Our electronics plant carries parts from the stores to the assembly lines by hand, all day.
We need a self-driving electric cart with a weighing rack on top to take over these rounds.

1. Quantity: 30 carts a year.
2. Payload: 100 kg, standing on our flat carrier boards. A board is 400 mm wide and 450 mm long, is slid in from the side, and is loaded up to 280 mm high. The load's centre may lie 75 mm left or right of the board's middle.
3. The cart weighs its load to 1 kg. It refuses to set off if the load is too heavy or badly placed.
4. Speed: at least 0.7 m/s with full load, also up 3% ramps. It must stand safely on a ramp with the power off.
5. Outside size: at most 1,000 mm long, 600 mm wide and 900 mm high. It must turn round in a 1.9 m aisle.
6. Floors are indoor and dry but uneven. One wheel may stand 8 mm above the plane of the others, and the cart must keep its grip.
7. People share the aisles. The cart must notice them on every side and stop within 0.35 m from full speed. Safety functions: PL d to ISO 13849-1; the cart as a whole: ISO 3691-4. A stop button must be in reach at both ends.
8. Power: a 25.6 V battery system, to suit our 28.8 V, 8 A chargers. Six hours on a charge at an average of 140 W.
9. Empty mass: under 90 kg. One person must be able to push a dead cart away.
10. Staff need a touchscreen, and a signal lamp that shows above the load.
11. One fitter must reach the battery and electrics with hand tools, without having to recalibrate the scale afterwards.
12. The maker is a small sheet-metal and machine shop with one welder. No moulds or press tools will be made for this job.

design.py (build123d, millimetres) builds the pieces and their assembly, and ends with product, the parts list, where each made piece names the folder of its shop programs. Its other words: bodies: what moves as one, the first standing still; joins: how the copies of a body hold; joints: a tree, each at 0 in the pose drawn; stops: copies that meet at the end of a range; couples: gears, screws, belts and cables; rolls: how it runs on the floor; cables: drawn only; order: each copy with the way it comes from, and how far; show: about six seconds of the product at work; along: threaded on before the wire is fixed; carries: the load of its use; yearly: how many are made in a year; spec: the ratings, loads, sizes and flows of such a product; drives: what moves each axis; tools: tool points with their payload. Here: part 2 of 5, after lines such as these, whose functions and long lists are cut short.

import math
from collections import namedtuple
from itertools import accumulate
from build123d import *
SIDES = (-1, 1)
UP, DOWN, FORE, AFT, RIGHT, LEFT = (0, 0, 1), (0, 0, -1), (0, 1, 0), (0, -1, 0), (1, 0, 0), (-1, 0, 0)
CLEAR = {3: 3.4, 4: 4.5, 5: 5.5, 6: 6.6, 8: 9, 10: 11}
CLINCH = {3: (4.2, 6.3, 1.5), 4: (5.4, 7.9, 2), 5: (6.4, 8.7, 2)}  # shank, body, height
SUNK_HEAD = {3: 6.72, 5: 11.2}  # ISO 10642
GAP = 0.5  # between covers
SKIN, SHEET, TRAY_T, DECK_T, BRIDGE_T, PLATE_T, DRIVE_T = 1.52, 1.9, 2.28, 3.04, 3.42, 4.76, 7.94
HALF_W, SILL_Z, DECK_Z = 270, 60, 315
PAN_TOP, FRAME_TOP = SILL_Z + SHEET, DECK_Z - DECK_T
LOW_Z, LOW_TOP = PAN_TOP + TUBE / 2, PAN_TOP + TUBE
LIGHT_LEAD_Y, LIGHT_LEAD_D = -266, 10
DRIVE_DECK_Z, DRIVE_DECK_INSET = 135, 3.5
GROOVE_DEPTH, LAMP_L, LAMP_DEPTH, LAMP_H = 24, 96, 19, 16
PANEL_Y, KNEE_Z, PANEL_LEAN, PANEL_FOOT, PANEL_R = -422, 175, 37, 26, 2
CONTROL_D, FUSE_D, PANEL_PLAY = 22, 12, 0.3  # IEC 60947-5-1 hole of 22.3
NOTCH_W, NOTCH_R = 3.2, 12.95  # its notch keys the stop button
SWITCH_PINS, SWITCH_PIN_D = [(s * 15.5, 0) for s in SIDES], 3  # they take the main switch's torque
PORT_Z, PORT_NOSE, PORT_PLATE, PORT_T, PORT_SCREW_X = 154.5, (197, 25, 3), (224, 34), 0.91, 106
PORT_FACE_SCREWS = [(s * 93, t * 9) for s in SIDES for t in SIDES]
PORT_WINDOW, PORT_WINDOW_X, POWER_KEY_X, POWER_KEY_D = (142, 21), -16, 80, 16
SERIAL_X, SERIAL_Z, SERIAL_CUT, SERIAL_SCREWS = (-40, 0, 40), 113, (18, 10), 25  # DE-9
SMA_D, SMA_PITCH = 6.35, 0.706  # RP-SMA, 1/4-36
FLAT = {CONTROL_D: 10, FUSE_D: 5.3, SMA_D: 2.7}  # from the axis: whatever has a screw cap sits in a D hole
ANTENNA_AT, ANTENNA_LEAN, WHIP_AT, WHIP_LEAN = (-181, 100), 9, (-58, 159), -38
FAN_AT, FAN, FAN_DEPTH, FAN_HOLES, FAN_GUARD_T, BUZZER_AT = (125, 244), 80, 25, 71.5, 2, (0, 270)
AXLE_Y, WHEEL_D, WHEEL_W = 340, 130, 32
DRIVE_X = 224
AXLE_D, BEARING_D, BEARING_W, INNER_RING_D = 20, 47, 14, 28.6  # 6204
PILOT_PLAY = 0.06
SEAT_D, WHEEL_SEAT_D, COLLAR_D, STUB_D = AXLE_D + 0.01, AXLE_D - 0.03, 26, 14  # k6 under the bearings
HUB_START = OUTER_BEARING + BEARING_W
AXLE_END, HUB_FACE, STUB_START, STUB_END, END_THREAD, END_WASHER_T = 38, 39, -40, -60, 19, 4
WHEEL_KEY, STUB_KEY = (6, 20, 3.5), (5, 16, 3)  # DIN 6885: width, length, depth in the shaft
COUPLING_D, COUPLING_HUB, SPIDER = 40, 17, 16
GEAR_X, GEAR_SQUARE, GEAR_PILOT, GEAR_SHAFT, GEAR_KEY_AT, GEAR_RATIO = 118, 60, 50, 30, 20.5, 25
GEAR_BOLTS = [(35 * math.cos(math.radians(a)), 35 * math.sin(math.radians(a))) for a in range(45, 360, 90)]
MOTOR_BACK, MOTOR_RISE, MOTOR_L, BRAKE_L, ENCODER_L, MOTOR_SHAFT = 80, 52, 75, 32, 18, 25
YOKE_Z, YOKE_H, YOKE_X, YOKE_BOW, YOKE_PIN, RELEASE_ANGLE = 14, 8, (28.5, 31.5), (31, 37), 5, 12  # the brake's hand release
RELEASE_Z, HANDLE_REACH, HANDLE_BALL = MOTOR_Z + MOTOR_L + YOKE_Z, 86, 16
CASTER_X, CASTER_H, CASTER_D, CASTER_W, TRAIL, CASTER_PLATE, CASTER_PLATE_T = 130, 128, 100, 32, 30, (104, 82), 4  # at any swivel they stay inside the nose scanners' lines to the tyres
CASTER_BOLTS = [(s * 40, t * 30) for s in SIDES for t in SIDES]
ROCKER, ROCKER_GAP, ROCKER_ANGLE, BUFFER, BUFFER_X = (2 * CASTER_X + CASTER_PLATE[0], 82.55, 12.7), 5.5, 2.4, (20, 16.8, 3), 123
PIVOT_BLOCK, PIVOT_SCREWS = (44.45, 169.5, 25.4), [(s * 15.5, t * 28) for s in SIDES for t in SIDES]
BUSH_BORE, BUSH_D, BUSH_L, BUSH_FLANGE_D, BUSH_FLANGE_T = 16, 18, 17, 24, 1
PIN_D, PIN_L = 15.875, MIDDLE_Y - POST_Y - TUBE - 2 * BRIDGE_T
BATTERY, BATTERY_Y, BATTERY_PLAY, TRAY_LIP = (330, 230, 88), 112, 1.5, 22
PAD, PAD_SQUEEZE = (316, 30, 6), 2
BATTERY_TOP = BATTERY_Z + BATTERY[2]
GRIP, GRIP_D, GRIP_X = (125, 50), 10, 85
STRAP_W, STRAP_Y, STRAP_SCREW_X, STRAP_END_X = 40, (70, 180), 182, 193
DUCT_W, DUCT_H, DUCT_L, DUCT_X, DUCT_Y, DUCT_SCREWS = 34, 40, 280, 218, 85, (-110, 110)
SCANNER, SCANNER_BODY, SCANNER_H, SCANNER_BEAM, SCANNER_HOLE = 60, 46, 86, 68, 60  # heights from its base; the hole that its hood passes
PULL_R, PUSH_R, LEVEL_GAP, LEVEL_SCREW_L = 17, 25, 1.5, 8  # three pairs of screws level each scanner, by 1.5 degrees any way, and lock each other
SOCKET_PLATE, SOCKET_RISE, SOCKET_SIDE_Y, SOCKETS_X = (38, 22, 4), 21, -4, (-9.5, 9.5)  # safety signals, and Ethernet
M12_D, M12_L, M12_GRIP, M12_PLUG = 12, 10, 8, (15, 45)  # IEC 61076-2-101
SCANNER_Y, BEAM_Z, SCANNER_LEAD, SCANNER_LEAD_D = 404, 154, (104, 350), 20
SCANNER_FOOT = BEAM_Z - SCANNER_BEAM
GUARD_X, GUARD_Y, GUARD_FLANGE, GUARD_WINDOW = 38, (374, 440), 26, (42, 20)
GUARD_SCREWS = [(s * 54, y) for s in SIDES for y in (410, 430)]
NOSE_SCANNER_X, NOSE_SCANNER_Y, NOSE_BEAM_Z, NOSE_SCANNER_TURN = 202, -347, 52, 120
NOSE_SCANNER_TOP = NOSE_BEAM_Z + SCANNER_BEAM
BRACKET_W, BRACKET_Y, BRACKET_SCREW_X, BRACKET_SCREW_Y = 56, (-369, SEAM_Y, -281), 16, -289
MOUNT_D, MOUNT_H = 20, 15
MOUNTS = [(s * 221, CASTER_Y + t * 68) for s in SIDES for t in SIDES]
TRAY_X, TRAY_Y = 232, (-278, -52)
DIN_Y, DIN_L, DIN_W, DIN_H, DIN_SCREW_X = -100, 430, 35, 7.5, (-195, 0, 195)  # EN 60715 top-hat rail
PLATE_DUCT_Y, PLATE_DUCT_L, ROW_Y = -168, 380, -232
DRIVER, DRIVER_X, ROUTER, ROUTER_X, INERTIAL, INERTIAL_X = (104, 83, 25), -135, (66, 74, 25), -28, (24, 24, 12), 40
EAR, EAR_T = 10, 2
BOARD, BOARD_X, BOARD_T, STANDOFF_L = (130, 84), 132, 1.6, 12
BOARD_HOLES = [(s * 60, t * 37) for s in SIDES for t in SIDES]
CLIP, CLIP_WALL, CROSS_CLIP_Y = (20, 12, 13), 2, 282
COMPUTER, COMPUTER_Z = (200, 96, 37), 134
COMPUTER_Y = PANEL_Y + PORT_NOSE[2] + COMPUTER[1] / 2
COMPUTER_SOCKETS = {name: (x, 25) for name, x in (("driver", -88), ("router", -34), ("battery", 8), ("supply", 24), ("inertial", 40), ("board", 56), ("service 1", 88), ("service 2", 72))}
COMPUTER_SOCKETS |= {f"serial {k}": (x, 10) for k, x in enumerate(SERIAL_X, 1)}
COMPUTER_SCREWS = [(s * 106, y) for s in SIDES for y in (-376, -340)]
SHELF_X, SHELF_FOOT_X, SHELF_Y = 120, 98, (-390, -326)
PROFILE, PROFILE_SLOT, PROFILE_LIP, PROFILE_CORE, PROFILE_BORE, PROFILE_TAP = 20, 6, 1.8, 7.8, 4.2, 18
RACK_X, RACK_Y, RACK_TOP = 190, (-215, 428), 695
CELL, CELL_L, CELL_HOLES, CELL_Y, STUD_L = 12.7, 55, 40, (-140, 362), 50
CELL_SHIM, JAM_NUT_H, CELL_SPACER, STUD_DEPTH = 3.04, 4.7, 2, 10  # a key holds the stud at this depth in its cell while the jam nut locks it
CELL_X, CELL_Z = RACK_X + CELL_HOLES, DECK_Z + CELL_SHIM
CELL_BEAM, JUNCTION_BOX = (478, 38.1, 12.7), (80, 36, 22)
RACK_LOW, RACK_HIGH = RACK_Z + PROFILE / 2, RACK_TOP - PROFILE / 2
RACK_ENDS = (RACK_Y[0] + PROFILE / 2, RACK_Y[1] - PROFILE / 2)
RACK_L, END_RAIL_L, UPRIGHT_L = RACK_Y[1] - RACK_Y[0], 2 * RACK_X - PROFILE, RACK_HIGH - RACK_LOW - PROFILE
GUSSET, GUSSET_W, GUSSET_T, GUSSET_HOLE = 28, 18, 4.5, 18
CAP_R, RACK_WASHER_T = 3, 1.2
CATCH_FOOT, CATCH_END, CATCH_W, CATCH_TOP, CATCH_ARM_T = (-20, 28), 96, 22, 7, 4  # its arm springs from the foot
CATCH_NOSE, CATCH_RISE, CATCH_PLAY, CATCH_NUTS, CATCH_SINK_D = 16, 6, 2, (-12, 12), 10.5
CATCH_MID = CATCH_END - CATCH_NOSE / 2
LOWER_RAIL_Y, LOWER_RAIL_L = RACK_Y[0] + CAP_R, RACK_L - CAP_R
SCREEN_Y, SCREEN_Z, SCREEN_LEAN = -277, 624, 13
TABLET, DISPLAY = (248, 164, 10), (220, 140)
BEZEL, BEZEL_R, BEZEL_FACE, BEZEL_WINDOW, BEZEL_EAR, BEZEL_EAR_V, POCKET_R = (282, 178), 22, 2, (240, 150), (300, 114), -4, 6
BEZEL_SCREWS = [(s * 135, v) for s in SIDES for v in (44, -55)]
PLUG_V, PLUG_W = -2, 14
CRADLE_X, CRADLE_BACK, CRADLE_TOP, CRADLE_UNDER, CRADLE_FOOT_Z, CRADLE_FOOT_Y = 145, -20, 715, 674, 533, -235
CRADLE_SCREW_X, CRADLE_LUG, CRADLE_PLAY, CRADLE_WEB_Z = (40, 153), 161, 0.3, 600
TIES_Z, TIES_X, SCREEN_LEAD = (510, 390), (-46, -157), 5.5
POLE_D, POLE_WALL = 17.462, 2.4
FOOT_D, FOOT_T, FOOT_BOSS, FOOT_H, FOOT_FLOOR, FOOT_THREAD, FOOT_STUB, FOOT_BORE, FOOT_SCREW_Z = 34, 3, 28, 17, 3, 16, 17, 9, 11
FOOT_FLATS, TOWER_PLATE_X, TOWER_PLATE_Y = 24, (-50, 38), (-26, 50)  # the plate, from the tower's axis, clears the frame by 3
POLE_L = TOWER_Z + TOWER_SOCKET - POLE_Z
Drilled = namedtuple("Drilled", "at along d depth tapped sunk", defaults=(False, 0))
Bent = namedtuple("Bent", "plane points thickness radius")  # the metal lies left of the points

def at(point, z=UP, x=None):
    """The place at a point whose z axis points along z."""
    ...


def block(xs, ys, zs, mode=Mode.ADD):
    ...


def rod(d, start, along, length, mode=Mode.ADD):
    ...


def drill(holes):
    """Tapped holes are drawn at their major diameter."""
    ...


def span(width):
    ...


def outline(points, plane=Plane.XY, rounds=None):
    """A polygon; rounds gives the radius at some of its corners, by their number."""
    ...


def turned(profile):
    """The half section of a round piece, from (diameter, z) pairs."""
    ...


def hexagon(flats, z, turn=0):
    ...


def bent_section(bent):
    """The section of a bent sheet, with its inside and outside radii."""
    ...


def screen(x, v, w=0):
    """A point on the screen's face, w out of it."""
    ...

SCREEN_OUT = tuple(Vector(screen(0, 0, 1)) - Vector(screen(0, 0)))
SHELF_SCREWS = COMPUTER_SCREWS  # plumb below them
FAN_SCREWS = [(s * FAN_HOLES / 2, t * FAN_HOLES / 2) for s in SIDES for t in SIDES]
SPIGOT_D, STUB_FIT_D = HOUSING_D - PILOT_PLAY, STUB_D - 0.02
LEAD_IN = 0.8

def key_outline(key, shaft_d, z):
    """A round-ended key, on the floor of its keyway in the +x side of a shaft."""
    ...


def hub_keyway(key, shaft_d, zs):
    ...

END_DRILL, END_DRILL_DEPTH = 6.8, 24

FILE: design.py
def make_key(key, shaft_d):
    with BuildPart() as part:
        extrude(key_outline(key, shaft_d, 0), key[0])
    return part.part


def make_ring(inside, outside, height):
    with BuildPart() as part:
        revolve(turned([(inside, 0), (outside, 0), (outside, height), (inside, height)]), Axis.Z)
    return part.part


def make_circlip(inside, outside, thickness):
    with BuildPart() as part:
        revolve(turned([(inside, 0), (outside, 0), (outside, thickness), (inside, thickness)]), Axis.Z, 335)
    return part.part


def make_outer_ring():
    """With its balls and seals."""
    with BuildPart() as part:
        revolve(turned([(INNER_RING_D + 0.1, 0.3), (39, 0.3), (39, 0), (BEARING_D - 1, 0), (BEARING_D, 0.5), (BEARING_D, BEARING_W - 0.5), (BEARING_D - 1, BEARING_W),
                        (39, BEARING_W), (39, BEARING_W - 0.3), (INNER_RING_D + 0.1, BEARING_W - 0.3)]), Axis.Z)
    return part.part


def sectors(turn, angle, inside, z):
    """Three jaws of the coupling, seen along it."""
    with BuildSketch(Plane.XY.offset(z)) as sketch:
        with PolarLocations(0, 3, turn):
            Polygon((0, 0), *[(COUPLING_D * math.cos(math.radians(s * angle / 2)), COUPLING_D * math.sin(math.radians(s * angle / 2))) for s in SIDES], align=None)
        Circle(COUPLING_D / 2, mode=Mode.INTERSECT)
        Circle(inside / 2, mode=Mode.SUBTRACT)
    return sketch.sketch


def make_coupling_hub():
    """A clamp hub with three jaws; z = 0 is the jaws' root."""
    with BuildPart() as part:
        rod(COUPLING_D, (0, 0, 0), DOWN, COUPLING_HUB)
        extrude(sectors(30, 36, 19, 0), SPIDER - 2)
        rod(STUB_D, (0, 0, 0), DOWN, COUPLING_HUB, Mode.SUBTRACT)
        hub_keyway(STUB_KEY, STUB_D, (-COUPLING_HUB, 0))
        block((-COUPLING_D / 2, 0), span(1), (-COUPLING_HUB, -4), Mode.SUBTRACT)
    return part.part


def make_spider():
    with BuildPart() as part:
        rod(COUPLING_D, (0, 0, 0), UP, SPIDER)
        for turn in (30, 90):
            extrude(sectors(turn, 36, 19, 0), SPIDER, mode=Mode.SUBTRACT)
        rod(10, (0, 0, 0), UP, SPIDER, Mode.SUBTRACT)
    return part.part


def gear_flange(plane):
    with BuildSketch(plane) as sketch:
        RectangleRounded(GEAR_SQUARE, GEAR_SQUARE, 5)
    return sketch.sketch


GEAR_CORE = [(17, 3), (17, -18), (44, -18), (44, -46), (12, -46), (12, -MOTOR_BACK + 6.5)]
GEAR_INPUT = [(12, 0), (12, 20), (33, 20), (33, MOTOR_RISE - 5)]
CLAMP_SCREW = (10.5, -3, 41)


def make_gearbox():
    """z = 0 is its output face; the motor stands on its +x side."""
    with BuildPart() as part:
        extrude(gear_flange(Plane.XY), -10)
        rod(GEAR_PILOT - PILOT_PLAY, (0, 0, 0), UP, 3)
        rod(GEAR_SQUARE - 1, (0, 0, 0), DOWN, MOTOR_BACK)
        with Locations((0, 0, -MOTOR_BACK)):
            Box(GEAR_SQUARE, GEAR_SQUARE, GEAR_SQUARE)
        rod(54, (0, 0, -MOTOR_BACK), RIGHT, MOTOR_RISE)
        extrude(gear_flange(Plane(at((MOTOR_RISE, 0, -MOTOR_BACK), RIGHT))), -12)
        revolve(turned([(0, 3)] + [(d + 0.1, z) for d, z in GEAR_CORE] + [(12.1, -MOTOR_BACK), (0, -MOTOR_BACK)]), Axis.Z, mode=Mode.SUBTRACT)
        rod(12.1, (0, 0, -MOTOR_BACK), RIGHT, MOTOR_RISE, Mode.SUBTRACT)
        rod(36, (20, 0, -MOTOR_BACK), RIGHT, MOTOR_RISE, Mode.SUBTRACT)
        rod(8, (CLAMP_SCREW[2], 0, CLAMP_SCREW[0] - MOTOR_BACK), FORE, GEAR_SQUARE, Mode.SUBTRACT)  # the way to the clamp screw
        rod(GEAR_PILOT + 0.04, (MOTOR_RISE, 0, -MOTOR_BACK), LEFT, 3.5, Mode.SUBTRACT)
        drill(GEARBOX_HOLES)
    return part.part


GEARBOX_HOLES = [Drilled((a, b, 0), DOWN, 5, 10, True) for a, b in GEAR_BOLTS] + [Drilled((MOTOR_RISE, a, b - MOTOR_BACK), LEFT, 4, 12, True) for a, b in GEAR_BOLTS]


def make_gearbox_output():
    """The planet carrier with its keyed shaft."""
    with BuildPart() as part:
        revolve(turned([(0, GEAR_SHAFT), (STUB_FIT_D - 1, GEAR_SHAFT), (STUB_FIT_D, GEAR_SHAFT - 0.5), (STUB_FIT_D, 3), *GEAR_CORE, (0, GEAR_CORE[-1][1])]), Axis.Z)
        extrude(key_outline(STUB_KEY, STUB_D, GEAR_KEY_AT), STUB_KEY[0], mode=Mode.SUBTRACT)
    return part.part


CLAMP_TAP = [Drilled((CLAMP_SCREW[0], 0.5, CLAMP_SCREW[2]), FORE, 4, 10, True)]


def make_gearbox_input():
    """The pinion shaft, whose slit collar grips the motor's shaft."""
    top, floor = GEAR_INPUT[-1][1], MOTOR_RISE - MOTOR_SHAFT - 1
    with BuildPart() as part:
        revolve(turned([(0, 0), *GEAR_INPUT, (STUB_D, top), (STUB_D, floor), (0, floor)]), Axis.Z)
        block((0, GEAR_SQUARE / 2), span(1), (floor + 6, top), Mode.SUBTRACT)
        drill([Drilled(CLAMP_SCREW, AFT, 7.2, 12), Drilled(CLAMP_SCREW, FORE, CLEAR[4], 3), *CLAMP_TAP])
    return part.part


def make_motor_stator():
    with BuildPart() as part:
        extrude(gear_flange(Plane.XY), 8)
        rod(GEAR_PILOT, (0, 0, 0), DOWN, 3)
        with BuildSketch():
            RegularPolygon(GEAR_SQUARE / 2 - 1, 8, major_radius=False, rotation=22.5)
        extrude(amount=MOTOR_L)
        block(span(20), (-42, -28), (48, 64))  # keyed power socket
        rod(12.1, (0, 0, -3), UP, MOTOR_L + 3, Mode.SUBTRACT)
        rod(31, (0, 0, 14), UP, 50, Mode.SUBTRACT)
        with Locations(*[(x, y, 8) for x, y in GEAR_BOLTS]):
            Hole(CLEAR[4] / 2, 8)
    return part.part


def make_motor_rotor():
    top = MOTOR_L + BRAKE_L + ENCODER_L - 5
    with BuildPart() as part:
        revolve(turned([(0, -MOTOR_SHAFT), (STUB_D - 1, -MOTOR_SHAFT), (STUB_D, 0.5 - MOTOR_SHAFT), (STUB_D, -3.1), (12, -3.1), (12, 14.1), (30, 14.1), (30, 63.9), (12, 63.9), (12, top), (0, top)]), Axis.Z)
    return part.part


def make_brake():
    """The yoke's bow moves between its two lugs."""
    angle = math.radians(RELEASE_ANGLE)
    under, over = YOKE_Z - YOKE_H / 2, YOKE_Z + YOKE_BOW[1] * math.sin(angle) + YOKE_H / 2 * math.cos(angle)
    with BuildPart() as part:
        revolve(turned([(12.2, 0), (56, 0), (56, 6), (50, 6), (50, 10), (56, 10), (56, BRAKE_L), (12.2, BRAKE_L)]), Axis.Z)
        block(span(12), (-36, -26), (16, 26))
        for zs in ((under - 4, under), (over, over + 4)):
            block(span(10), (24, YOKE_BOW[1]), zs)
        for s in SIDES:
            rod(YOKE_PIN + 0.1, (s * YOKE_X[0], 0, YOKE_Z), (-s, 0, 0), 6, Mode.SUBTRACT)
    return part.part


YOKE_TAP = [Drilled((0, YOKE_BOW[1], 0), AFT, 5, YOKE_BOW[1] - YOKE_BOW[0], True)]


def make_brake_yoke():
    """About its pins. Lifted, it draws the armature back and latches; that mechanism is undrawn."""
    with BuildPart() as part:
        block(span(2 * YOKE_X[1]), (-6, YOKE_BOW[1]), span(YOKE_H))
        block(span(2 * YOKE_X[0]), (-6, YOKE_BOW[0]), span(YOKE_H), Mode.SUBTRACT)
        for s in SIDES:
            rod(YOKE_PIN, (s * YOKE_X[0], 0, 0), (-s, 0, 0), 5.9)
        drill(YOKE_TAP)
    return part.part


def make_brake_handle():
    """About the yoke's pins."""
    with BuildPart() as part:
        rod(5, (0, YOKE_BOW[0], 0), FORE, HANDLE_REACH - YOKE_BOW[0])
        with Locations((0, HANDLE_REACH, 0)):
            Sphere(HANDLE_BALL / 2)
    return part.part


def make_encoder():
    with BuildPart() as part:
        revolve(turned([(12.2, 0), (46, 0), (46, ENCODER_L - 2), (42, ENCODER_L), (0, ENCODER_L), (0, ENCODER_L - 4), (12.2, ENCODER_L - 4)]), Axis.Z)
        block(span(18), (-32, -20), (4, 14))
    return part.part


RIM_D, RIM_END = 112, HALF_W - DRIVE_X


def make_wheel_hub():
    """A dished disc with a keyed boss."""
    back = RIM_END - WHEEL_W
    profile = [(AXLE_D + 1, HUB_START), (27, HUB_START), (27, back), (40, back), (44, 30), (98, 30), (102, back), (RIM_D, back), (RIM_D, RIM_END), (103, RIM_END),
               (96, HUB_FACE + 2), (44, HUB_FACE - 2), (38, HUB_FACE), (AXLE_D, HUB_FACE), (AXLE_D, HUB_START + 0.5)]
    with BuildPart() as part:
        revolve(turned(profile), Axis.Z)
        hub_keyway(WHEEL_KEY, AXLE_D, (HUB_START, HUB_FACE))
    return part.part


def make_tyre():
    with BuildPart() as part:
        revolve(outline([(RIM_D / 2, RIM_END - WHEEL_W), (WHEEL_D / 2, RIM_END - WHEEL_W), (WHEEL_D / 2, RIM_END), (RIM_D / 2, RIM_END)], Plane.XZ, {1: 5, 2: 5}), Axis.Z)
    return part.part


# ---------------------------------------------------------------- rocker and casters

ROCKER_HOLES = [Drilled((s * CASTER_X + x, y, 0), UP, 8, ROCKER[2], True) for s in SIDES for x, y in CASTER_BOLTS] + [Drilled((x, y, 0), UP, 6, ROCKER[2], True) for x, y in PIVOT_SCREWS]
PIVOT_HOLES = [Drilled((x, y, PIVOT_BLOCK[2] / 2), DOWN, CLEAR[6], PIVOT_BLOCK[2]) for x, y in PIVOT_SCREWS]
PIVOT_HOLES += [Drilled((0, PIVOT_BLOCK[1] / 2, 0), AFT, BUSH_D - 0.5, 2, sunk=BUSH_D + 1)]  # the bore's lead-in at its far end
PIVOT_BORE = [Drilled((0, -PIVOT_BLOCK[1] / 2, 0), FORE, BUSH_D, PIVOT_BLOCK[1], sunk=BUSH_D + 1)]
CASTER_AXLE = CASTER_D / 2 - CASTER_H


def make_rocker_beam():
    """It carries both casters on one pivot: the cart stands on three points, and both drive wheels keep their load on an uneven floor."""
    with BuildPart() as part:
        block(span(ROCKER[0]), span(ROCKER[1]), (0, ROCKER[2]))
        drill(ROCKER_HOLES)
    return part.part


def make_pivot_block():
    with BuildPart() as part:
        Box(*PIVOT_BLOCK)
        drill(PIVOT_HOLES + PIVOT_BORE)
    return part.part


def make_pivot_bush():
    """z = 0 is the block's end; its nose is chamfered."""
    d, end = BUSH_D + 0.04, BUSH_FLANGE_T - BUSH_L
    with BuildPart() as part:
        revolve(turned([(BUSH_BORE, end), (d - 1, end), (d, end + 0.8), (d, 0), (BUSH_FLANGE_D, 0), (BUSH_FLANGE_D, BUSH_FLANGE_T), (BUSH_BORE, BUSH_FLANGE_T)]), Axis.Z)
    return part.part


def make_rocker_pin():
    """Bright bar, tapped at both ends as the axle is at its wheel end."""
    end = PIN_L / 2
    tip = end - END_DRILL_DEPTH
    half = [(0, tip - 0.3 * END_DRILL), (END_DRILL, tip), (END_DRILL, end - END_THREAD), (8, end - END_THREAD), (8, end), (PIN_D - 2 * LEAD_IN, end), (PIN_D, end - LEAD_IN)]
    with BuildPart() as part:
        revolve(turned(half + [(d, -z) for d, z in half[::-1]]), Axis.Z)
    return part.part


def make_buffer():
    with BuildPart() as part:
        revolve(turned([(0, 0), (BUFFER[0], 0), (BUFFER[1], -BUFFER[2]), (0, -BUFFER[2])]), Axis.Z)
    return part.part


def make_caster_plate():
    with BuildPart() as part:
        with BuildSketch():
            RectangleRounded(*CASTER_PLATE, 8)
            with Locations(*CASTER_BOLTS):
                Circle(CLEAR[8] / 2, mode=Mode.SUBTRACT)
        extrude(amount=-CASTER_PLATE_T)
        revolve(turned([(0, 0), (70, 0), (70, -10), (64, -14), (14, -14), (14, -20.1), (30, -20.1), (30, -23), (0, -23)]), Axis.Z)
    return part.part


def make_caster_fork():
    cheek, inside = 3, CASTER_W / 2 + 2
    with BuildPart() as part:
        revolve(turned([(14.1, -14.05), (70, -14.05), (70, -20), (14.1, -20)]), Axis.Z)
        for x in (-inside - cheek, inside):
            corners = [(26, -17), (-26, -17), (-TRAIL - 14, CASTER_AXLE + 8), (-TRAIL - 10, CASTER_AXLE - 12), (-TRAIL + 12, CASTER_AXLE - 12)]
            extrude(outline(corners, Plane.YZ.offset(x), {3: 8, 4: 8}), cheek)
        rod(12, (-inside - 9, -TRAIL, CASTER_AXLE), RIGHT, 2 * inside + 18)
    return part.part


def make_caster_wheel():
    r, half = CASTER_D / 2, CASTER_W / 2
    side = [(6.05, half + 1.9), (12, half + 1.9), (14, half - 6), (r - 14, half - 6), (r - 12, half), (r, half)]
    with BuildPart() as part:
        revolve(outline(side + [(x, -z) for x, z in side[::-1]], Plane.XZ, {5: 6, 6: 6}), Axis.Z)
    return part.part


# ---------------------------------------------------------------- battery and scanners

BATTERY_PLUG = (-120, -90)


def make_battery():
    with BuildPart() as part:
        with BuildSketch():
            RectangleRounded(*BATTERY[:2], 8)
        extrude(amount=BATTERY[2])
        chamfer(part.edges().group_by(Axis.Z)[-1], 2.5)
        for x in (BATTERY_PLUG[0], -BATTERY_PLUG[0]):  # keyed sockets: power, and data
            block((x - 18, x + 18), (BATTERY_PLUG[1] - 12, BATTERY_PLUG[1] + 12), (BATTERY[2], BATTERY[2] + 16))
        with BuildSketch(Plane.XZ.offset(BATTERY_Y - sum(STRAP_Y) / 2)):  # two carrying handles, between the straps
            with Locations(*[(s * GRIP_X, BATTERY[2]) for s in SIDES]):
                RectangleRounded(GRIP[0] + GRIP_D, 2 * GRIP[1] + GRIP_D, 2 * GRIP_D)
                RectangleRounded(GRIP[0] - GRIP_D, 2 * GRIP[1] - GRIP_D, GRIP_D, mode=Mode.SUBTRACT)
        extrude(amount=GRIP_D, both=True)
    return part.part


def make_battery_pad():
    """Drawn free; the strap above it squeezes it by a third."""
    with BuildPart() as part:
        block(span(PAD[0]), span(PAD[1]), (0, PAD[2]))
    return part.part


STRAP_X, STRAP_H = BATTERY[0] / 2 + BATTERY_PLAY, BATTERY_TOP - PAN_TOP
STRAP = Bent(Plane.XZ, [(-STRAP_END_X, 0), (-STRAP_X, 0), (-STRAP_X, STRAP_H), (STRAP_X, STRAP_H), (STRAP_X, 0), (STRAP_END_X, 0)], TRAY_T, 2.5)


def make_battery_strap():
    with BuildPart() as part:
        extrude(bent_section(STRAP), STRAP_W / 2, both=True)
        with Locations(*[(s * STRAP_SCREW_X, 0, TRAY_T) for s in SIDES]):
            Hole(CLEAR[5] / 2, TRAY_T)
    return part.part


def trio(radius):
    """On a scanner's base; the same at each of the three scanners' headings."""
    return [(radius * math.cos(math.radians(a)), radius * math.sin(math.radians(a))) for a in range(90, 360, 120)]


def levelling_holes(y, z, along):
    """In the sheet behind a scanner's base: three screws draw the scanner against three set screws."""
    return [Drilled((a, y + b, z), along, d, DECK_T, tapped) for radius, d, tapped in ((PULL_R, CLEAR[3], False), (PUSH_R, 4, True)) for a, b in trio(radius)]


SCANNER_HOLES = [Drilled((x, y, 0), DOWN, 3, 7, True) for x, y in trio(PULL_R)]
GUARD_MID, GUARD_FLOOR = sum(GUARD_Y) / 2, SCANNER_FOOT - LEVEL_GAP
GUARD_SIDE = [(GUARD_X + GUARD_FLANGE, DRIVE_DECK_Z), (GUARD_X, DRIVE_DECK_Z), (GUARD_X, GUARD_FLOOR)]
GUARD = Bent(Plane.XZ, GUARD_SIDE + [(-x, z) for x, z in GUARD_SIDE[::-1]], DECK_T, 3)
GUARD_HOLES = levelling_holes(SCANNER_Y - GUARD_MID, GUARD_FLOOR, DOWN)
BRACKET_UNDER = NOSE_SCANNER_TOP + LEVEL_GAP
SCANNER_BRACKET = Bent(Plane.YZ, [(BRACKET_Y[0], BRACKET_UNDER), (BRACKET_Y[1], BRACKET_UNDER), (BRACKET_Y[1], LOW_TOP), (BRACKET_Y[2], LOW_TOP)], DECK_T, 3)
BRACKET_HOLES = levelling_holes(NOSE_SCANNER_Y, BRACKET_UNDER, UP)


def make_scanner_guard():
    """A stirrup under the drive deck. The leading scanner stands in it, and its plugs pass the window."""
    with BuildPart() as part:
        extrude(bent_section(GUARD), (GUARD_Y[1] - GUARD_Y[0]) / 2, both=True)
        with BuildSketch(Plane.YZ.offset(GUARD_X)):
            with Locations((SCANNER_Y + SOCKET_SIDE_Y - GUARD_MID, SCANNER_FOOT + SOCKET_RISE)):
                SlotOverall(*GUARD_WINDOW)
        extrude(amount=DECK_T, mode=Mode.SUBTRACT)
        drill(GUARD_HOLES + [Drilled((x, y - GUARD_MID, DRIVE_DECK_Z), DOWN, CLEAR[5], DECK_T) for x, y in GUARD_SCREWS])
    return part.part


def make_scanner_bracket():
    """It stands on the nose tube and hangs a scanner through the pan, to watch the panel end and one flank from below the body."""
    with BuildPart() as part:
        extrude(bent_section(SCANNER_BRACKET), BRACKET_W / 2, both=True)
        drill(BRACKET_HOLES + [Drilled((s * BRACKET_SCREW_X, BRACKET_SCREW_Y, LOW_TOP), UP, CLEAR[4], DECK_T) for s in SIDES])
    return part.part


def make_scanner():
    """Drawn hanging from its base, z = 0; it looks along y."""
    with BuildPart() as part:
        extrude(outline([(s * SCANNER / 2, t * SCANNER / 2) for s, t in ((-1, -1), (1, -1), (1, 1), (-1, 1))], rounds={0: 6, 1: 6, 2: 14, 3: 14}), -SCANNER_BODY)
        drill(SCANNER_HOLES)
    return part.part


def make_scanner_hood():
    with BuildPart() as part:
        revolve(turned([(0, -SCANNER_BODY), (56, -SCANNER_BODY), (48, 3 - SCANNER_H), (42, -SCANNER_H), (0, -SCANNER_H)]), Axis.Z)
    return part.part


def make_scanner_sockets():
    """The scanner's connector plate, which fits its back or its side; z = 0 is that face."""
    with BuildPart() as part:
        with BuildSketch():
            RectangleRounded(*SOCKET_PLATE[:2], 3)
        extrude(amount=SOCKET_PLATE[2])
        for x in SOCKETS_X:
            rod(M12_D, (x, 0, SOCKET_PLATE[2]), UP, M12_L)
    return part.part


def make_scanner_plug():
    """z = 0 is the socket's mouth."""
    d, end = M12_PLUG[0], M12_PLUG[1] - M12_GRIP
    with BuildPart() as part:
        revolve(turned([(M12_D, -M12_GRIP), (d, -M12_GRIP), (d, 7), (d - 3, 7), (d - 3, 8), (d - 1, 8), (d - 1, 24), (8, end), (0, end), (0, 0), (M12_D, 0)]), Axis.Z)
    return part.part


def make_duct(length):
    with BuildPart() as part:
        block(span(DUCT_W), span(length), (0, DUCT_H))
        block(span(DUCT_W - 3), span(length), (2, DUCT_H), Mode.SUBTRACT)
        with Locations((0, 0, DUCT_H)), GridLocations(1, 20, 1, length // 20 - 1):
            Box(DUCT_W, 6, 2 * (DUCT_H - 12), mode=Mode.SUBTRACT)
        with Locations(*[(0, y, 2) for y in DUCT_SCREWS]):
            Hole(CLEAR[4] / 2)
    return part.part


def make_lead_clip():
    """Leads run through it along y."""
    w, length, h = CLIP
    with BuildPart() as part:
        block(span(w), span(length), (0, h))
        block(span(w - 2 * CLIP_WALL), span(length), (CLIP_WALL, h - CLIP_WALL), Mode.SUBTRACT)
        block(span(1.5), span(length), (CLIP_WALL, h), Mode.SUBTRACT)
    return part.part


# ---------------------------------------------------------------- electrics

def ears(size):
    return [(s * (size[0] + EAR) / 2, 0) for s in SIDES]


CASES = [(DRIVER, DRIVER_X), (ROUTER, ROUTER_X), (INERTIAL, INERTIAL_X)]
CASE_SCREWS = [(x + e, ROW_Y) for size, x in CASES for e, _ in ears(size)] + [(x, PLATE_DUCT_Y) for x in DUCT_SCREWS]
TRAY_NUTS = CASE_SCREWS + [(x, DIN_Y) for x in DIN_SCREW_X]
STANDOFFS = [(BOARD_X + x, ROW_Y + y) for x, y in BOARD_HOLES]


def make_electronics_plate():
    with BuildPart() as part:
        with BuildSketch():
            with Locations((0, sum(TRAY_Y) / 2)):
                RectangleRounded(2 * TRAY_X, TRAY_Y[1] - TRAY_Y[0], 6)
            for places, d in ((MOUNTS, CLEAR[5]), (TRAY_NUTS, CLINCH[4][0]), (STANDOFFS, CLINCH[3][0])):
                with Locations(*places):
                    Circle(d / 2, mode=Mode.SUBTRACT)
        extrude(amount=TRAY_T)
    return part.part


def make_io_board():
    with BuildPart() as part:
        with BuildSketch():
            Rectangle(*BOARD)
            with Locations(*BOARD_HOLES):
                Circle(3.2 / 2, mode=Mode.SUBTRACT)
        extrude(amount=BOARD_T)
    return part.part


def make_rubber_mount():
    with BuildPart() as part:
        revolve(turned([(0, -6), (5, -6), (5, 0), (MOUNT_D, 0), (MOUNT_D, 3), (MOUNT_D - 3, MOUNT_H / 2), (MOUNT_D, MOUNT_H - 3), (MOUNT_D, MOUNT_H),
                        (5, MOUNT_H), (5, MOUNT_H - 7), (0, MOUNT_H - 7)]), Axis.Z)
    return part.part


def make_din_rail():
    half = [(13.5, 0), (13.5, DIN_H - 1), (DIN_W / 2, DIN_H - 1), (DIN_W / 2, DIN_H), (12.5, DIN_H), (12.5, 1)]
    with BuildPart() as part:
        extrude(outline(half + [(-y, z) for y, z in half[::-1]], Plane.YZ), DIN_L / 2, both=True)
        with Locations(*[(x, 0, 1) for x in DIN_SCREW_X]):
            Hole(CLEAR[4] / 2)
    return part.part


STEP, WAY = 12, 8  # a module's terminals lie on two shoulders, so far below its face and so far apart


def poles(size):
    return max(2, size[0] // WAY)


def make_module(size):
    """A unit that clips on the top-hat rail; z = 0 is the rail's face."""
    w, length, h = size
    with BuildPart() as part:
        block(span(w), span(length), (-4, h - STEP))
        block(span(w), span(length - 2 * STEP), (h - STEP, h))
        block(span(w), span(DIN_W + 0.1), (-1, 0), Mode.SUBTRACT)
        block(span(w), span(DIN_W - 3), (-4, 0), Mode.SUBTRACT)
        with Locations((0, 0, h - STEP)), GridLocations(WAY, length - STEP, poles(size), 2):
            Hole(2.5, 3)
    return part.part


def make_case(size):
    """A unit with two mounting ears, and a strip of keyed sockets along each edge of its lid that has no ear."""
    w, length, h = size
    with BuildPart() as part:
        block(span(w + 2 * EAR), span(length), (0, EAR_T))
        block(span(w), span(length), (0, h - 4))
        with Locations((0, 0, h - 2)), GridLocations(1, length - 10, 1, 2):
            Box(w - 8, 8, 4)
        if length > 40:
            with Locations((0, 0, h - 3)), GridLocations(6, 1, int(w // 6) - 1, 1):
                Box(2, length - 30, 2)
        with Locations(*[(x, y, EAR_T) for x, y in ears(size)]):
            Hole(CLEAR[4] / 2)
    return part.part


SHELF_H = COMPUTER_Z - SHEET - PAN_TOP
COMPUTER_SHELF = Bent(Plane.XZ, [(-SHELF_FOOT_X, SHEET), (-SHELF_X, SHEET), (-SHELF_X, SHELF_H), (SHELF_X, SHELF_H), (SHELF_X, SHEET), (SHELF_FOOT_X, SHEET)], SHEET, PANEL_R)
SHELF_HOLES = [Drilled((x, y - sum(SHELF_Y) / 2, z), UP, CLINCH[4][0], SHEET) for places, z in ((COMPUTER_SCREWS, SHELF_H), (SHELF_SCREWS, 0)) for x, y in places]


def make_computer_shelf():
    """It comes in with the control panel, and is screwed down last, where the panel has put it."""
    with BuildPart() as part:
        extrude(bent_section(COMPUTER_SHELF), (SHELF_Y[1] - SHELF_Y[0]) / 2, both=True)
        drill(SHELF_HOLES)
    return part.part


COMPUTER_FACE = -COMPUTER[1] / 2 - PORT_NOSE[2]
PORT_RISE = PORT_Z - COMPUTER_Z
COMPUTER_HOLES = [Drilled((x, COMPUTER_FACE, PORT_RISE + z), FORE, 3, 7, True) for x, z in PORT_FACE_SCREWS]
PORTS = [(-76, 4, 15, 10), (-38, 4, 16, 7), (-17, 4, 7, 11), (-4, 4, 9, 11), (10, 4, 12, 11), (25, 3, 9, 13)]  # x, rise, width, height
PORT_DEPTH, SMA_L = 6, 9
PORT_BOARD = (span(176), (COMPUTER_FACE + PORT_DEPTH, COMPUTER_FACE + PORT_DEPTH + 2), (PORT_RISE - 9, PORT_RISE + 10))


def port_shapes():
    with BuildSketch(Plane(at((0, COMPUTER_FACE, PORT_RISE), AFT))) as sketch:
        for x, z, w, h in PORTS:
            with Locations((x, z)):
                Rectangle(w, h)
        with Locations((POWER_KEY_X, 0)):
            Circle(POWER_KEY_D / 2)
    return sketch.sketch

def make_computer():
    w, length, h = COMPUTER
    with BuildPart() as part:
        block(span(w), span(length), (0, h))
        with Locations((0, 6, h)), GridLocations(8, 1, 23, 1):
            Box(4, length - 28, 10, mode=Mode.SUBTRACT)  # cooling ribs
        block(span(w + 2 * STEP), (SHELF_Y[0] - COMPUTER_Y, SHELF_Y[1] - COMPUTER_Y), (0, EAR_T))
        with BuildSketch(Plane(at((0, -length / 2, PORT_RISE), AFT))):
            RectangleRounded(*PORT_NOSE[:2], 2)
        extrude(amount=PORT_NOSE[2])
        with BuildSketch(Plane.XZ.offset(-length / 2)):  # keyed sockets on its back
            with Locations(*COMPUTER_SOCKETS.values()):
                Rectangle(13, 10)
                Rectangle(10, 7, mode=Mode.SUBTRACT)
        extrude(amount=-3)
        extrude(port_shapes(), -PORT_DEPTH, mode=Mode.SUBTRACT)
        block(*PORT_BOARD, Mode.SUBTRACT)
        block((36, 53), (COMPUTER_FACE, COMPUTER_FACE + 3), (PORT_RISE - 4, PORT_RISE + 9), Mode.SUBTRACT)
        rod(SMA_D, (WHIP_AT[0], COMPUTER_FACE, WHIP_AT[1] - COMPUTER_Z), AFT, SMA_L)
        drill(COMPUTER_HOLES + [Drilled((x, y - COMPUTER_Y, EAR_T), DOWN, CLEAR[4], EAR_T) for x, y in COMPUTER_SCREWS])
    return part.part


def make_computer_ports():
    """The sockets and the power key, on their board."""
    with BuildPart() as part:
        extrude(port_shapes().moved(Location((0, 0.5, 0))), 0.5 - PORT_DEPTH)
        block(*PORT_BOARD)
    return part.part


def make_fan():
    with BuildPart() as part:
        with BuildSketch():
            RectangleRounded(FAN, FAN, 4)
            Circle(FAN / 2 - 2, mode=Mode.SUBTRACT)
            Circle(16)
        extrude(amount=FAN_DEPTH)
        with Locations((0, 0, FAN_DEPTH / 2)), PolarLocations(26.5, 7):
            Box(24, 16, 1.5, rotation=(40, 0, 0))
        drill([Drilled((x, y, 0), UP, CLEAR[4], FAN_DEPTH) for x, y in FAN_SCREWS])
    return part.part


def make_fan_guard():
    with BuildPart() as part:
        with BuildSketch():
            RectangleRounded(FAN, FAN, 4)
            for radius in range(FAN // 2 - 2, 8, -7):
                Circle(radius, mode=Mode.SUBTRACT)
                Circle(radius - 5)
            for turn in (45, 135):
                Rectangle(FAN, 2.5, rotation=turn)
            with Locations(*FAN_SCREWS):
                Circle(CLEAR[4] / 2, mode=Mode.SUBTRACT)
        extrude(amount=FAN_GUARD_T)
    return part.part


# ---------------------------------------------------------------- controls: z = 0 is the panel's face

NUT_H, CONTROL_L, FUSE_L = 5, 30, 32


def make_round_control(head, shank=CONTROL_L):
    with BuildPart() as part:
        revolve(turned([(0, -shank), (CONTROL_D, -shank), (CONTROL_D, 0), *head]), Axis.Z)
    return part.part


def make_hex_control(flats, height, thread, shank):
    """A socket or fuse holder with a hexagon collar, a screw cap and a flat on its thread."""
    with BuildPart() as part:
        extrude(hexagon(flats, 0, 30), height / 2)
        revolve(turned([(0, -shank), (thread, -shank), (thread, 0), (flats - 3, 0), (flats - 3, height - 1), (flats - 5, height), (flats / 2, height), (flats / 2, height - 1), (0, height - 1)]), Axis.Z)
        block(span(thread), (FLAT[thread], thread), (-shank, 0), Mode.SUBTRACT)
    return part.part


def make_contact_block(size, pins=()):
    """Behind the panel; its operator's thread draws it up."""
    with BuildPart() as part:
        block(span(size[0]), span(size[1]), (0, size[2]))
        rod(CONTROL_D, (0, 0, 0), UP, STEP, Mode.SUBTRACT)
        for x, y in pins:
            rod(SWITCH_PIN_D, (x, y, 0), DOWN, SHEET - 0.2)
    return part.part


STOP_BLOCK, SWITCH_BLOCK, STOP_COLLAR = (30, 26, 36), (36, 36, 40), 10


def make_switch_knob():
    with BuildPart() as part:
        add(make_round_control([(44, 0), (44, 4), (40, 7), (34, 8), (32, 12), (0, 13)], STEP))
        with PolarLocations(33, 6, 30):
            Cylinder(13, 2 * STEP, mode=Mode.SUBTRACT)  # finger hollows
        rod(3, (12, 0, 11.5), UP, 2, Mode.SUBTRACT)  # its pointer
    return part.part


def make_stop_collar():
    with BuildPart() as part:
        add(make_round_control([(30, 0), (30, STOP_COLLAR), (0, STOP_COLLAR)], STEP))
        block(span(NOTCH_W - PANEL_PLAY), (0, NOTCH_R - PANEL_PLAY), (0.2 - SHEET, 0))
    return part.part


def make_stop_mushroom():
    with BuildPart() as part:
        revolve(outline([(0, STOP_COLLAR), (15, STOP_COLLAR), (15.5, 30), (20, 32), (20, 43), (0, 46)], Plane.XZ, {4: 4}), Axis.Z)
        with Locations((0, 0, 38)), PolarLocations(28.5, 8):
            Cylinder(10, 16, mode=Mode.SUBTRACT)  # a grip, to twist it free
    return part.part


def make_serial_socket():
    """Mounted from behind; z = 0 is the panel's back."""
    with BuildPart() as part:
        with BuildSketch():
            RectangleRounded(31, 12.5, 1)
        extrude(amount=-4)
        block(span(19), span(11), (-16, -4))
        extrude(outline([(-8.5, 4.2), (-7, -4.2), (7, -4.2), (8.5, 4.2)], rounds=dict.fromkeys(range(4), 2)), 6)
        with Locations(*[((k - 2) * 2.77, 1.42, 6) for k in range(5)], *[((k - 1.5) * 2.77, -1.42, 6) for k in range(4)]):
            Hole(0.6, 4)
        drill(SERIAL_TAPS)
    return part.part


SERIAL_TAPS = [Drilled((s * SERIAL_SCREWS / 2, 0, 0), DOWN, 3, 4, True) for s in SIDES]


def make_jack_screw():
    with BuildPart() as part:
        extrude(hexagon(4.75, 0), 4.5)
        rod(3, (0, 0, 0), DOWN, 6)
        rod(2.5, (0, 0, 1), UP, 4, Mode.SUBTRACT)
    return part.part


def make_antenna_socket():
    """z = 0 is the panel's back."""
    with BuildPart() as part:
        extrude(hexagon(9.5, 0), -3)
        rod(SMA_D, (0, 0, 0), UP, SHEET + 2 + SMA_L)
        block(span(SMA_D), (FLAT[SMA_D], SMA_D), (0, SHEET + 2 + SMA_L), Mode.SUBTRACT)
        rod(4, (0, 0, 0), DOWN, 12)
    return part.part


def make_antenna(base_d, stand, root_d, tip_d, length):
    """A base along z, a knuckle, and the rod along y."""
    with BuildPart() as part:
        rod(base_d, (0, 0, 0), UP, stand)
        with Locations((0, 0, stand)):
            Sphere(base_d / 2 + 1)
            with Locations(Rot(-90, 0, 0)):
                Cone(root_d / 2, tip_d / 2, length, align=(Align.CENTER, Align.CENTER, Align.MIN))
        rod(SMA_D, (0, 0, 0), UP, SMA_L, Mode.SUBTRACT)
    return part.part


TAPE_L, TAPE_T = 475, 3
TAPE_Y = LIGHT_LEAD_Y + 26 + TAPE_L / 2


def make_led_tape():
    with BuildPart() as part:
        block((0, 1.5), span(TAPE_L), span(10))
        with Locations((TAPE_T / 2, 0, 0)), GridLocations(1, 25, 1, 19):
            Box(TAPE_T, 5, 5)
    return part.part


def make_corner_lamp():
    with BuildPart() as part:
        block((0, LAMP_DEPTH), span(LAMP_L), span(LAMP_H))
        fillet(part.edges().filter_by(Axis.Y).group_by(Axis.X)[-1], 3)
    return part.part


# ---------------------------------------------------------------- weighing rack

def profile_points():
    """20 x 20 with four slots of 6, for M5 slot nuts."""
    side, lip, floor = PROFILE / 2, PROFILE / 2 - PROFILE_LIP, PROFILE_CORE / 2
    half = [(side - 1, side), (PROFILE_SLOT / 2, side), (PROFILE_SLOT / 2, lip), (5.5, lip), (5.5, 6.6), (2.8, floor)]
    points = half + [(-x, y) for x, y in half[::-1]]
    for _ in range(3):
        points += [(-y, x) for x, y in points[-2 * len(half):]]
    return points


def profile_section():
    with BuildSketch() as sketch:
        Polygon(*profile_points(), align=None)
        Circle(PROFILE_BORE / 2, mode=Mode.SUBTRACT)
    return sketch.sketch


def cross_hole(z, along):
    return Drilled((-along[0] * PROFILE / 2, -along[1] * PROFILE / 2, z), along, CLEAR[5], PROFILE)


def tapped_ends(length):
    return [Drilled((0, 0, 0), UP, 5, PROFILE_TAP, True), Drilled((0, 0, length), DOWN, 5, PROFILE_TAP, True)]


LOWER_RAIL_HOLES = [cross_hole(RACK_ENDS[0] - LOWER_RAIL_Y, RIGHT)] + [cross_hole(y - LOWER_RAIL_Y, FORE) for y in (*CELL_Y, RACK_ENDS[1])]
UPPER_RAIL_HOLES = [cross_hole(y - RACK_Y[0], RIGHT) for y in RACK_ENDS]
END_RAIL_HOLES = [cross_hole(END_RAIL_L / 2, FORE)] + tapped_ends(END_RAIL_L)
UPRIGHT_HOLES = tapped_ends(UPRIGHT_L)


def make_lower_rail():
    with BuildPart() as part:
        extrude(profile_section(), LOWER_RAIL_L)
        drill(LOWER_RAIL_HOLES)
    return part.part


def make_upper_rail():
    with BuildPart() as part:
        extrude(profile_section(), RACK_L)
        drill(UPPER_RAIL_HOLES)
    return part.part


def make_end_rail():
    with BuildPart() as part:
        extrude(profile_section(), END_RAIL_L)
        drill(END_RAIL_HOLES)
    return part.part


def make_upright():
    with BuildPart() as part:
        extrude(profile_section(), UPRIGHT_L)
        drill(UPRIGHT_HOLES)
    return part.part


def make_gusset(webs=True):
    """Its legs lie along x and y from the inside corner."""
    with BuildPart() as part:
        extrude(outline([(0, 0), (GUSSET, 0), (GUSSET, GUSSET_T), (GUSSET_T, GUSSET), (0, GUSSET)]), GUSSET_W / 2, both=True)
        block((GUSSET_T, GUSSET), (GUSSET_T, GUSSET), span(GUSSET_W - 4 * webs), Mode.SUBTRACT)
        drill([Drilled((GUSSET_HOLE, 0, 0), FORE, CLEAR[5], GUSSET_T), Drilled((0, GUSSET_HOLE, 0), RIGHT, CLEAR[5], GUSSET_T)])
    return part.part


SLOT_NUT_Z = (-5.3, -0.6)


def make_slot_nut():
    """A hammer nut, dropped in and turned; z = 0 is the profile's face, and its slot runs along x."""
    with BuildPart() as part:
        revolve(turned([(5, SLOT_NUT_Z[1]), (5.9, SLOT_NUT_Z[1]), (5.9, -PROFILE_LIP), (10.4, -PROFILE_LIP), (10.4, -3.2), (6.4, SLOT_NUT_Z[0]), (5, SLOT_NUT_Z[0])]), Axis.Z)
        block(span(5.9), span(PROFILE), span(PROFILE), Mode.INTERSECT)
    return part.part


CAP = Bent(Plane.XY, [(PROFILE / 2, PROFILE + 2), (PROFILE / 2, 0), (-PROFILE / 2 - 2, 0)], DECK_T, CAP_R)
CAP_HOLES = [Drilled((PROFILE / 2 + DECK_T, PROFILE / 2, 0), LEFT, CLEAR[5], DECK_T, sunk=SUNK_HEAD[5])]


def make_corner_cap():
    """It wraps a lower corner of the rack, under the screw that joins the two rails; y = 0 is the rack's face."""
    with BuildPart() as part:
        extrude(bent_section(CAP), PROFILE / 2, both=True)
        drill(CAP_HOLES)
    return part.part


def make_board_catch():
    """A board rides over its sprung nose, which then stands behind the board's edge until a thumb presses it down; x = 0 is the rail's face."""
    start, root = CATCH_FOOT
    under, tip = 1 - PROFILE / 2, PROFILE / 2 + CATCH_RISE
    side = [(start, under), (root, under), (root, CATCH_TOP - CATCH_ARM_T), (CATCH_END, CATCH_TOP - CATCH_ARM_T), (CATCH_END, CATCH_TOP), (start, CATCH_TOP)]
    nose = [(0, CATCH_TOP - 1), (CATCH_W, CATCH_TOP - 1), (CATCH_W, CATCH_TOP), (CATCH_PLAY + 3, tip), (0, tip)]
    with BuildPart() as part:
        extrude(outline(side, Plane.YZ, {2: 4}), CATCH_W)
        extrude(outline(nose, Plane.XZ.offset(-CATCH_MID)), CATCH_NOSE / 2, both=True)
        block((0, CATCH_PLAY), (root, CATCH_END), (under, tip), Mode.SUBTRACT)  # the arm is free of the rail
        for y in CATCH_NUTS:
            drill([Drilled((CATCH_W, y, 0), LEFT, CLEAR[5], CATCH_W), Drilled((CATCH_W, y, 0), LEFT, CATCH_SINK_D, CATCH_W - GUSSET_T)])
    return part.part


def make_load_cell():
    """A bar cell: x = 0 at its loaded end's thread."""
    spare = (CELL_L - CELL_HOLES) / 2
    with BuildPart() as part:
        block((-spare, CELL_HOLES + spare), span(CELL), (0, CELL))
        for s in SIDES:
            rod(9, (CELL_HOLES / 2 + s * 3.5, -CELL / 2, CELL / 2), FORE, CELL, Mode.SUBTRACT)
        drill([Drilled((0, 0, CELL), DOWN, 5, CELL), Drilled((CELL_HOLES, 0, CELL), DOWN, CLEAR[5], CELL)])
    return part.part


def make_cell_potting():
    """Silicone over the strain gauges."""
    with BuildPart() as part:
        block((8, 22), span(CELL + 2), (1, CELL + 1.2))
        block((8, 22), span(CELL), (0, CELL), Mode.SUBTRACT)
    return part.part


def make_cell_shim():
    with BuildPart() as part:
        with BuildSketch():
            RectangleRounded(CELL_L - CELL_HOLES + 1, CELL + 2, 1.5)
            Circle(CLEAR[5] / 2, mode=Mode.SUBTRACT)
        extrude(amount=CELL_SHIM)
    return part.part


CELL_BEAM_HOLES = [Drilled((s * x, 0, 0), UP, d, CELL_BEAM[2], True) for s in SIDES for x, d in ((CELL_X, 5), (RACK_X, 10), (ears(JUNCTION_BOX)[1][0], 4))]


def make_cell_beam():
    """Under the deck, it takes two cells' screws and overload stops, so that the scale lifts off with the deck and stays set."""
    with BuildPart() as part:
        block(span(CELL_BEAM[0]), span(CELL_BEAM[1]), (0, CELL_BEAM[2]))
        drill(CELL_BEAM_HOLES)
    return part.part


def make_grommet(hole, sheet):
    with BuildPart() as part:
        revolve(turned([(hole - 5, -2), (hole - 1, -2), (hole + 1, 0), (hole, 0), (hole, sheet), (hole + 3, sheet), (hole + 2, sheet + 1.5), (hole - 5, sheet + 1.5)]), Axis.Z)
    return part.part


def make_cable_tie():
    """Round a profile and the screen's lead, which lies on its -y face."""
    def loop(more):
        h, tip = PROFILE / 2 + more, PROFILE / 2 + SCREEN_LEAD + more + 0.2
        return outline([(-h, h), (-h, -h), (-3, -tip), (3, -tip), (h, -h), (h, h)])

    with BuildPart() as part:
        extrude(loop(1), 2, both=True)
        block((-PROFILE / 2 - 5, -PROFILE / 2), (3, 9), span(6))
        extrude(loop(0), 3, both=True, mode=Mode.SUBTRACT)
    return part.part


# ---------------------------------------------------------------- screen and tower

def make_right_cradle():  # in two halves for the printer's room
    """Half of the screen's holder; y = 0 is the rack's face and z = 0 the middle of its upper rail."""
    lean = math.radians(SCREEN_LEAN)

    def side(w, z):
        v = (z - SCREEN_Z - w * math.sin(lean)) / math.cos(lean)
        return (screen(0, v, w)[1] - RACK_Y[0], z - RACK_HIGH)

    face, heel, under = -TABLET[2], CRADLE_FOOT_Y - RACK_Y[0], CRADLE_UNDER - RACK_HIGH
    corners = [(0, CRADLE_TOP - RACK_HIGH), side(face, CRADLE_TOP), side(face, CRADLE_FOOT_Z), (heel, CRADLE_FOOT_Z - RACK_HIGH), (heel, CRADLE_FOOT_Z + 4 - RACK_HIGH),
               side(CRADLE_BACK, CRADLE_FOOT_Z + 9), side(CRADLE_BACK, CRADLE_UNDER), (0, under)]
    hollow = [side(face - 3, CRADLE_UNDER - 8), side(face - 3, CRADLE_FOOT_Z + 26), side(CRADLE_BACK - 1, CRADLE_FOOT_Z + 26), side(CRADLE_BACK - 1, CRADLE_UNDER - 8)]
    web_z = CRADLE_WEB_Z - RACK_HIGH
    web = [side(CRADLE_BACK + 1, CRADLE_WEB_Z + 50), side(CRADLE_BACK + 1, CRADLE_WEB_Z - 44), (PROFILE - 1, web_z - 12), (PROFILE - 1, web_z + 12)]
    with BuildPart() as part:
        extrude(outline(corners, Plane.YZ.offset(CRADLE_PLAY), {1: 8, 2: 3, 5: 14, 6: 6}), CRADLE_X - CRADLE_PLAY)
        extrude(outline(hollow, Plane.YZ.offset(PROFILE / 2 + GUSSET_T)), CRADLE_X - 32, mode=Mode.SUBTRACT)
        extrude(outline(web, Plane.YZ.offset(PROFILE / 2), {2: 6, 3: 6}), GUSSET_T)  # screwed to the post's side
        drill([Drilled((PROFILE / 2, PROFILE / 2, web_z), RIGHT, CLEAR[5], GUSSET_T)])
        block((5, TABLET[0] / 2 - 4), (-GUSSET_T, heel - 20), (under + 4, 14), Mode.SUBTRACT)
        block((CRADLE_X, CRADLE_LUG), (-GUSSET_T, 0), span(PROFILE - 2))
        drill([Drilled((x, 0, 0), AFT, CLEAR[5], GUSSET_T) for x in CRADLE_SCREW_X])
        for x, v in BEZEL_SCREWS[2:]:
            drill([Drilled(tuple(Vector(screen(x, v, face)) - Vector(0, RACK_Y[0], RACK_HIGH)), tuple(-a for a in SCREEN_OUT), 4, 8)])
    return part.part


def make_left_cradle():
    with BuildPart() as part:
        add(mirror(make_right_cradle(), Plane.YZ, mode=Mode.PRIVATE))
    return part.part


BEZEL_POCKET, BEZEL_HOLE = (TABLET[0] + 0.6, TABLET[1] + 0.6), 3.8
EAR_TOP, EAR_UNDER = BEZEL_EAR_V + BEZEL_EAR[1] / 2, BEZEL_EAR_V - BEZEL_EAR[1] / 2
BEZEL_SIDE = [(BEZEL[0] / 2, -BEZEL[1] / 2), (BEZEL[0] / 2, EAR_UNDER), (BEZEL_EAR[0] / 2, EAR_UNDER + 10), (BEZEL_EAR[0] / 2, EAR_TOP - 6), (BEZEL[0] / 2, EAR_TOP), (BEZEL[0] / 2, BEZEL[1] / 2)]
BEZEL_CORNERS = BEZEL_SIDE + [(-x, v) for x, v in BEZEL_SIDE[::-1]]
BEZEL_ROUNDS = {k: BEZEL_R if k % 6 in (0, 5) else POCKET_R for k in range(len(BEZEL_CORNERS))}


def make_screen_bezel():
    """z = 0 is the tablet's face."""
    with BuildPart() as part:
        extrude(outline(BEZEL_CORNERS, Plane.XY.offset(BEZEL_FACE), BEZEL_ROUNDS), -BEZEL_FACE - TABLET[2])
        with BuildSketch():
            RectangleRounded(*BEZEL_POCKET, POCKET_R)
        extrude(amount=-TABLET[2], mode=Mode.SUBTRACT)
        with BuildSketch():
            RectangleRounded(*BEZEL_WINDOW, POCKET_R)
        extrude(amount=BEZEL_FACE, mode=Mode.SUBTRACT)
        block((-BEZEL_EAR[0] / 2, -TABLET[0] / 2), (PLUG_V - PLUG_W / 2, PLUG_V + PLUG_W / 2), (-TABLET[2], -1), Mode.SUBTRACT)
        with Locations(*[(x, v, BEZEL_FACE) for x, v in BEZEL_SCREWS]):
            Hole(BEZEL_HOLE / 2)
    return part.part


USB_C, PLUG_DEPTH = (8.3, 2.5, 6.5), -5.5  # USB Type-C shell


def make_tablet():
    with BuildPart() as part:
        with BuildSketch():
            RectangleRounded(*TABLET[:2], POCKET_R + 2)
        extrude(amount=-TABLET[2])
        block(span(DISPLAY[0] + 2), span(DISPLAY[1] + 2), (-1, 0), Mode.SUBTRACT)
        with Locations(*[(-DISPLAY[0] / 2 - 6, v) for v in (12, 20)]):
            Hole(1.5, 1)  # camera and light sensor
        with BuildSketch():
            with Locations((-DISPLAY[0] / 2 - 6, -4)):
                SlotOverall(22, 3, rotation=90)  # loudspeaker
        extrude(amount=-1, mode=Mode.SUBTRACT)
        block((-TABLET[0] / 2, USB_C[2] - TABLET[0] / 2), (PLUG_V - USB_C[0] / 2, PLUG_V + USB_C[0] / 2), (PLUG_DEPTH - USB_C[1] / 2, PLUG_DEPTH + USB_C[1] / 2), Mode.SUBTRACT)
    return part.part


def make_display():
    with BuildPart() as part:
        block(span(DISPLAY[0]), span(DISPLAY[1]), (-1, 0))
    return part.part


def make_screen_plug():
    with BuildPart() as part:
        block((-30, 0), span(PLUG_W - 3), span(7))
        fillet(part.edges().filter_by(Axis.X), 2)
        block((0, USB_C[2]), span(USB_C[0] + 0.03), span(USB_C[1]))
    return part.part


FOOT_SEAT, FOOT_RELIEF = POLE_D + 0.14, (13.7, 2.65)
FOOT_HOLES = [Drilled((0, FOOT_BOSS / 2, FOOT_SCREW_Z), AFT, 4, 7, True)]


def make_tower_foot():
    profile = [(FOOT_BORE, -FOOT_STUB), (FOOT_THREAD - 2, -FOOT_STUB), (FOOT_THREAD, 1 - FOOT_STUB), (FOOT_THREAD, -FOOT_RELIEF[1]), (FOOT_RELIEF[0], -FOOT_RELIEF[1]), (FOOT_RELIEF[0], 0),
               (FOOT_D, 0), (FOOT_D, FOOT_T), (FOOT_BOSS, FOOT_T), (FOOT_BOSS, FOOT_H - 1), (FOOT_BOSS - 2, FOOT_H), (FOOT_SEAT + 1, FOOT_H), (FOOT_SEAT, FOOT_H - 0.5), (FOOT_SEAT, FOOT_FLOOR), (FOOT_BORE, FOOT_FLOOR)]
    with BuildPart() as part:
        revolve(turned(profile), Axis.Z)
        for s in SIDES:
            block((s * FOOT_FLATS / 2, s * FOOT_D / 2), span(FOOT_D), (FOOT_T, FOOT_H), Mode.SUBTRACT)  # for a spanner, while its nut is drawn up
        drill(FOOT_HOLES)
    return part.part


def make_tower_plate():
    """The tower's nut clamps it under the deck, where it spreads a knock. It is free of the frame, and lifts off with the deck."""
    with BuildPart() as part:
        with BuildSketch():
            with Locations((sum(TOWER_PLATE_X) / 2, sum(TOWER_PLATE_Y) / 2)):
                RectangleRounded(TOWER_PLATE_X[1] - TOWER_PLATE_X[0], TOWER_PLATE_Y[1] - TOWER_PLATE_Y[0], 8)
            Circle((FOOT_THREAD + GAP) / 2, mode=Mode.SUBTRACT)
        extrude(amount=PLATE_T)
    return part.part


def make_tower_bush():
    with BuildPart() as part:
        depth = FOOT_FLOOR + FOOT_STUB
        revolve(turned([(6, 1), (12, 1), (12, 0), (FOOT_BORE + 0.06, 0), (FOOT_BORE + 0.06, -depth), (FOOT_BORE - 1, -depth - 1), (6, -depth - 1)]), Axis.Z)
    return part.part


def make_tower_pole():
    with BuildPart() as part:
        with BuildSketch():
            Circle(POLE_D / 2)
            Circle(POLE_D / 2 - POLE_WALL, mode=Mode.SUBTRACT)
        extrude(amount=POLE_L)
    return part.part


TOWER_NECK = 32
TOWER_TAPS = [Drilled((0, TOWER_NECK / 2, 6), AFT, 4, 9, True)]
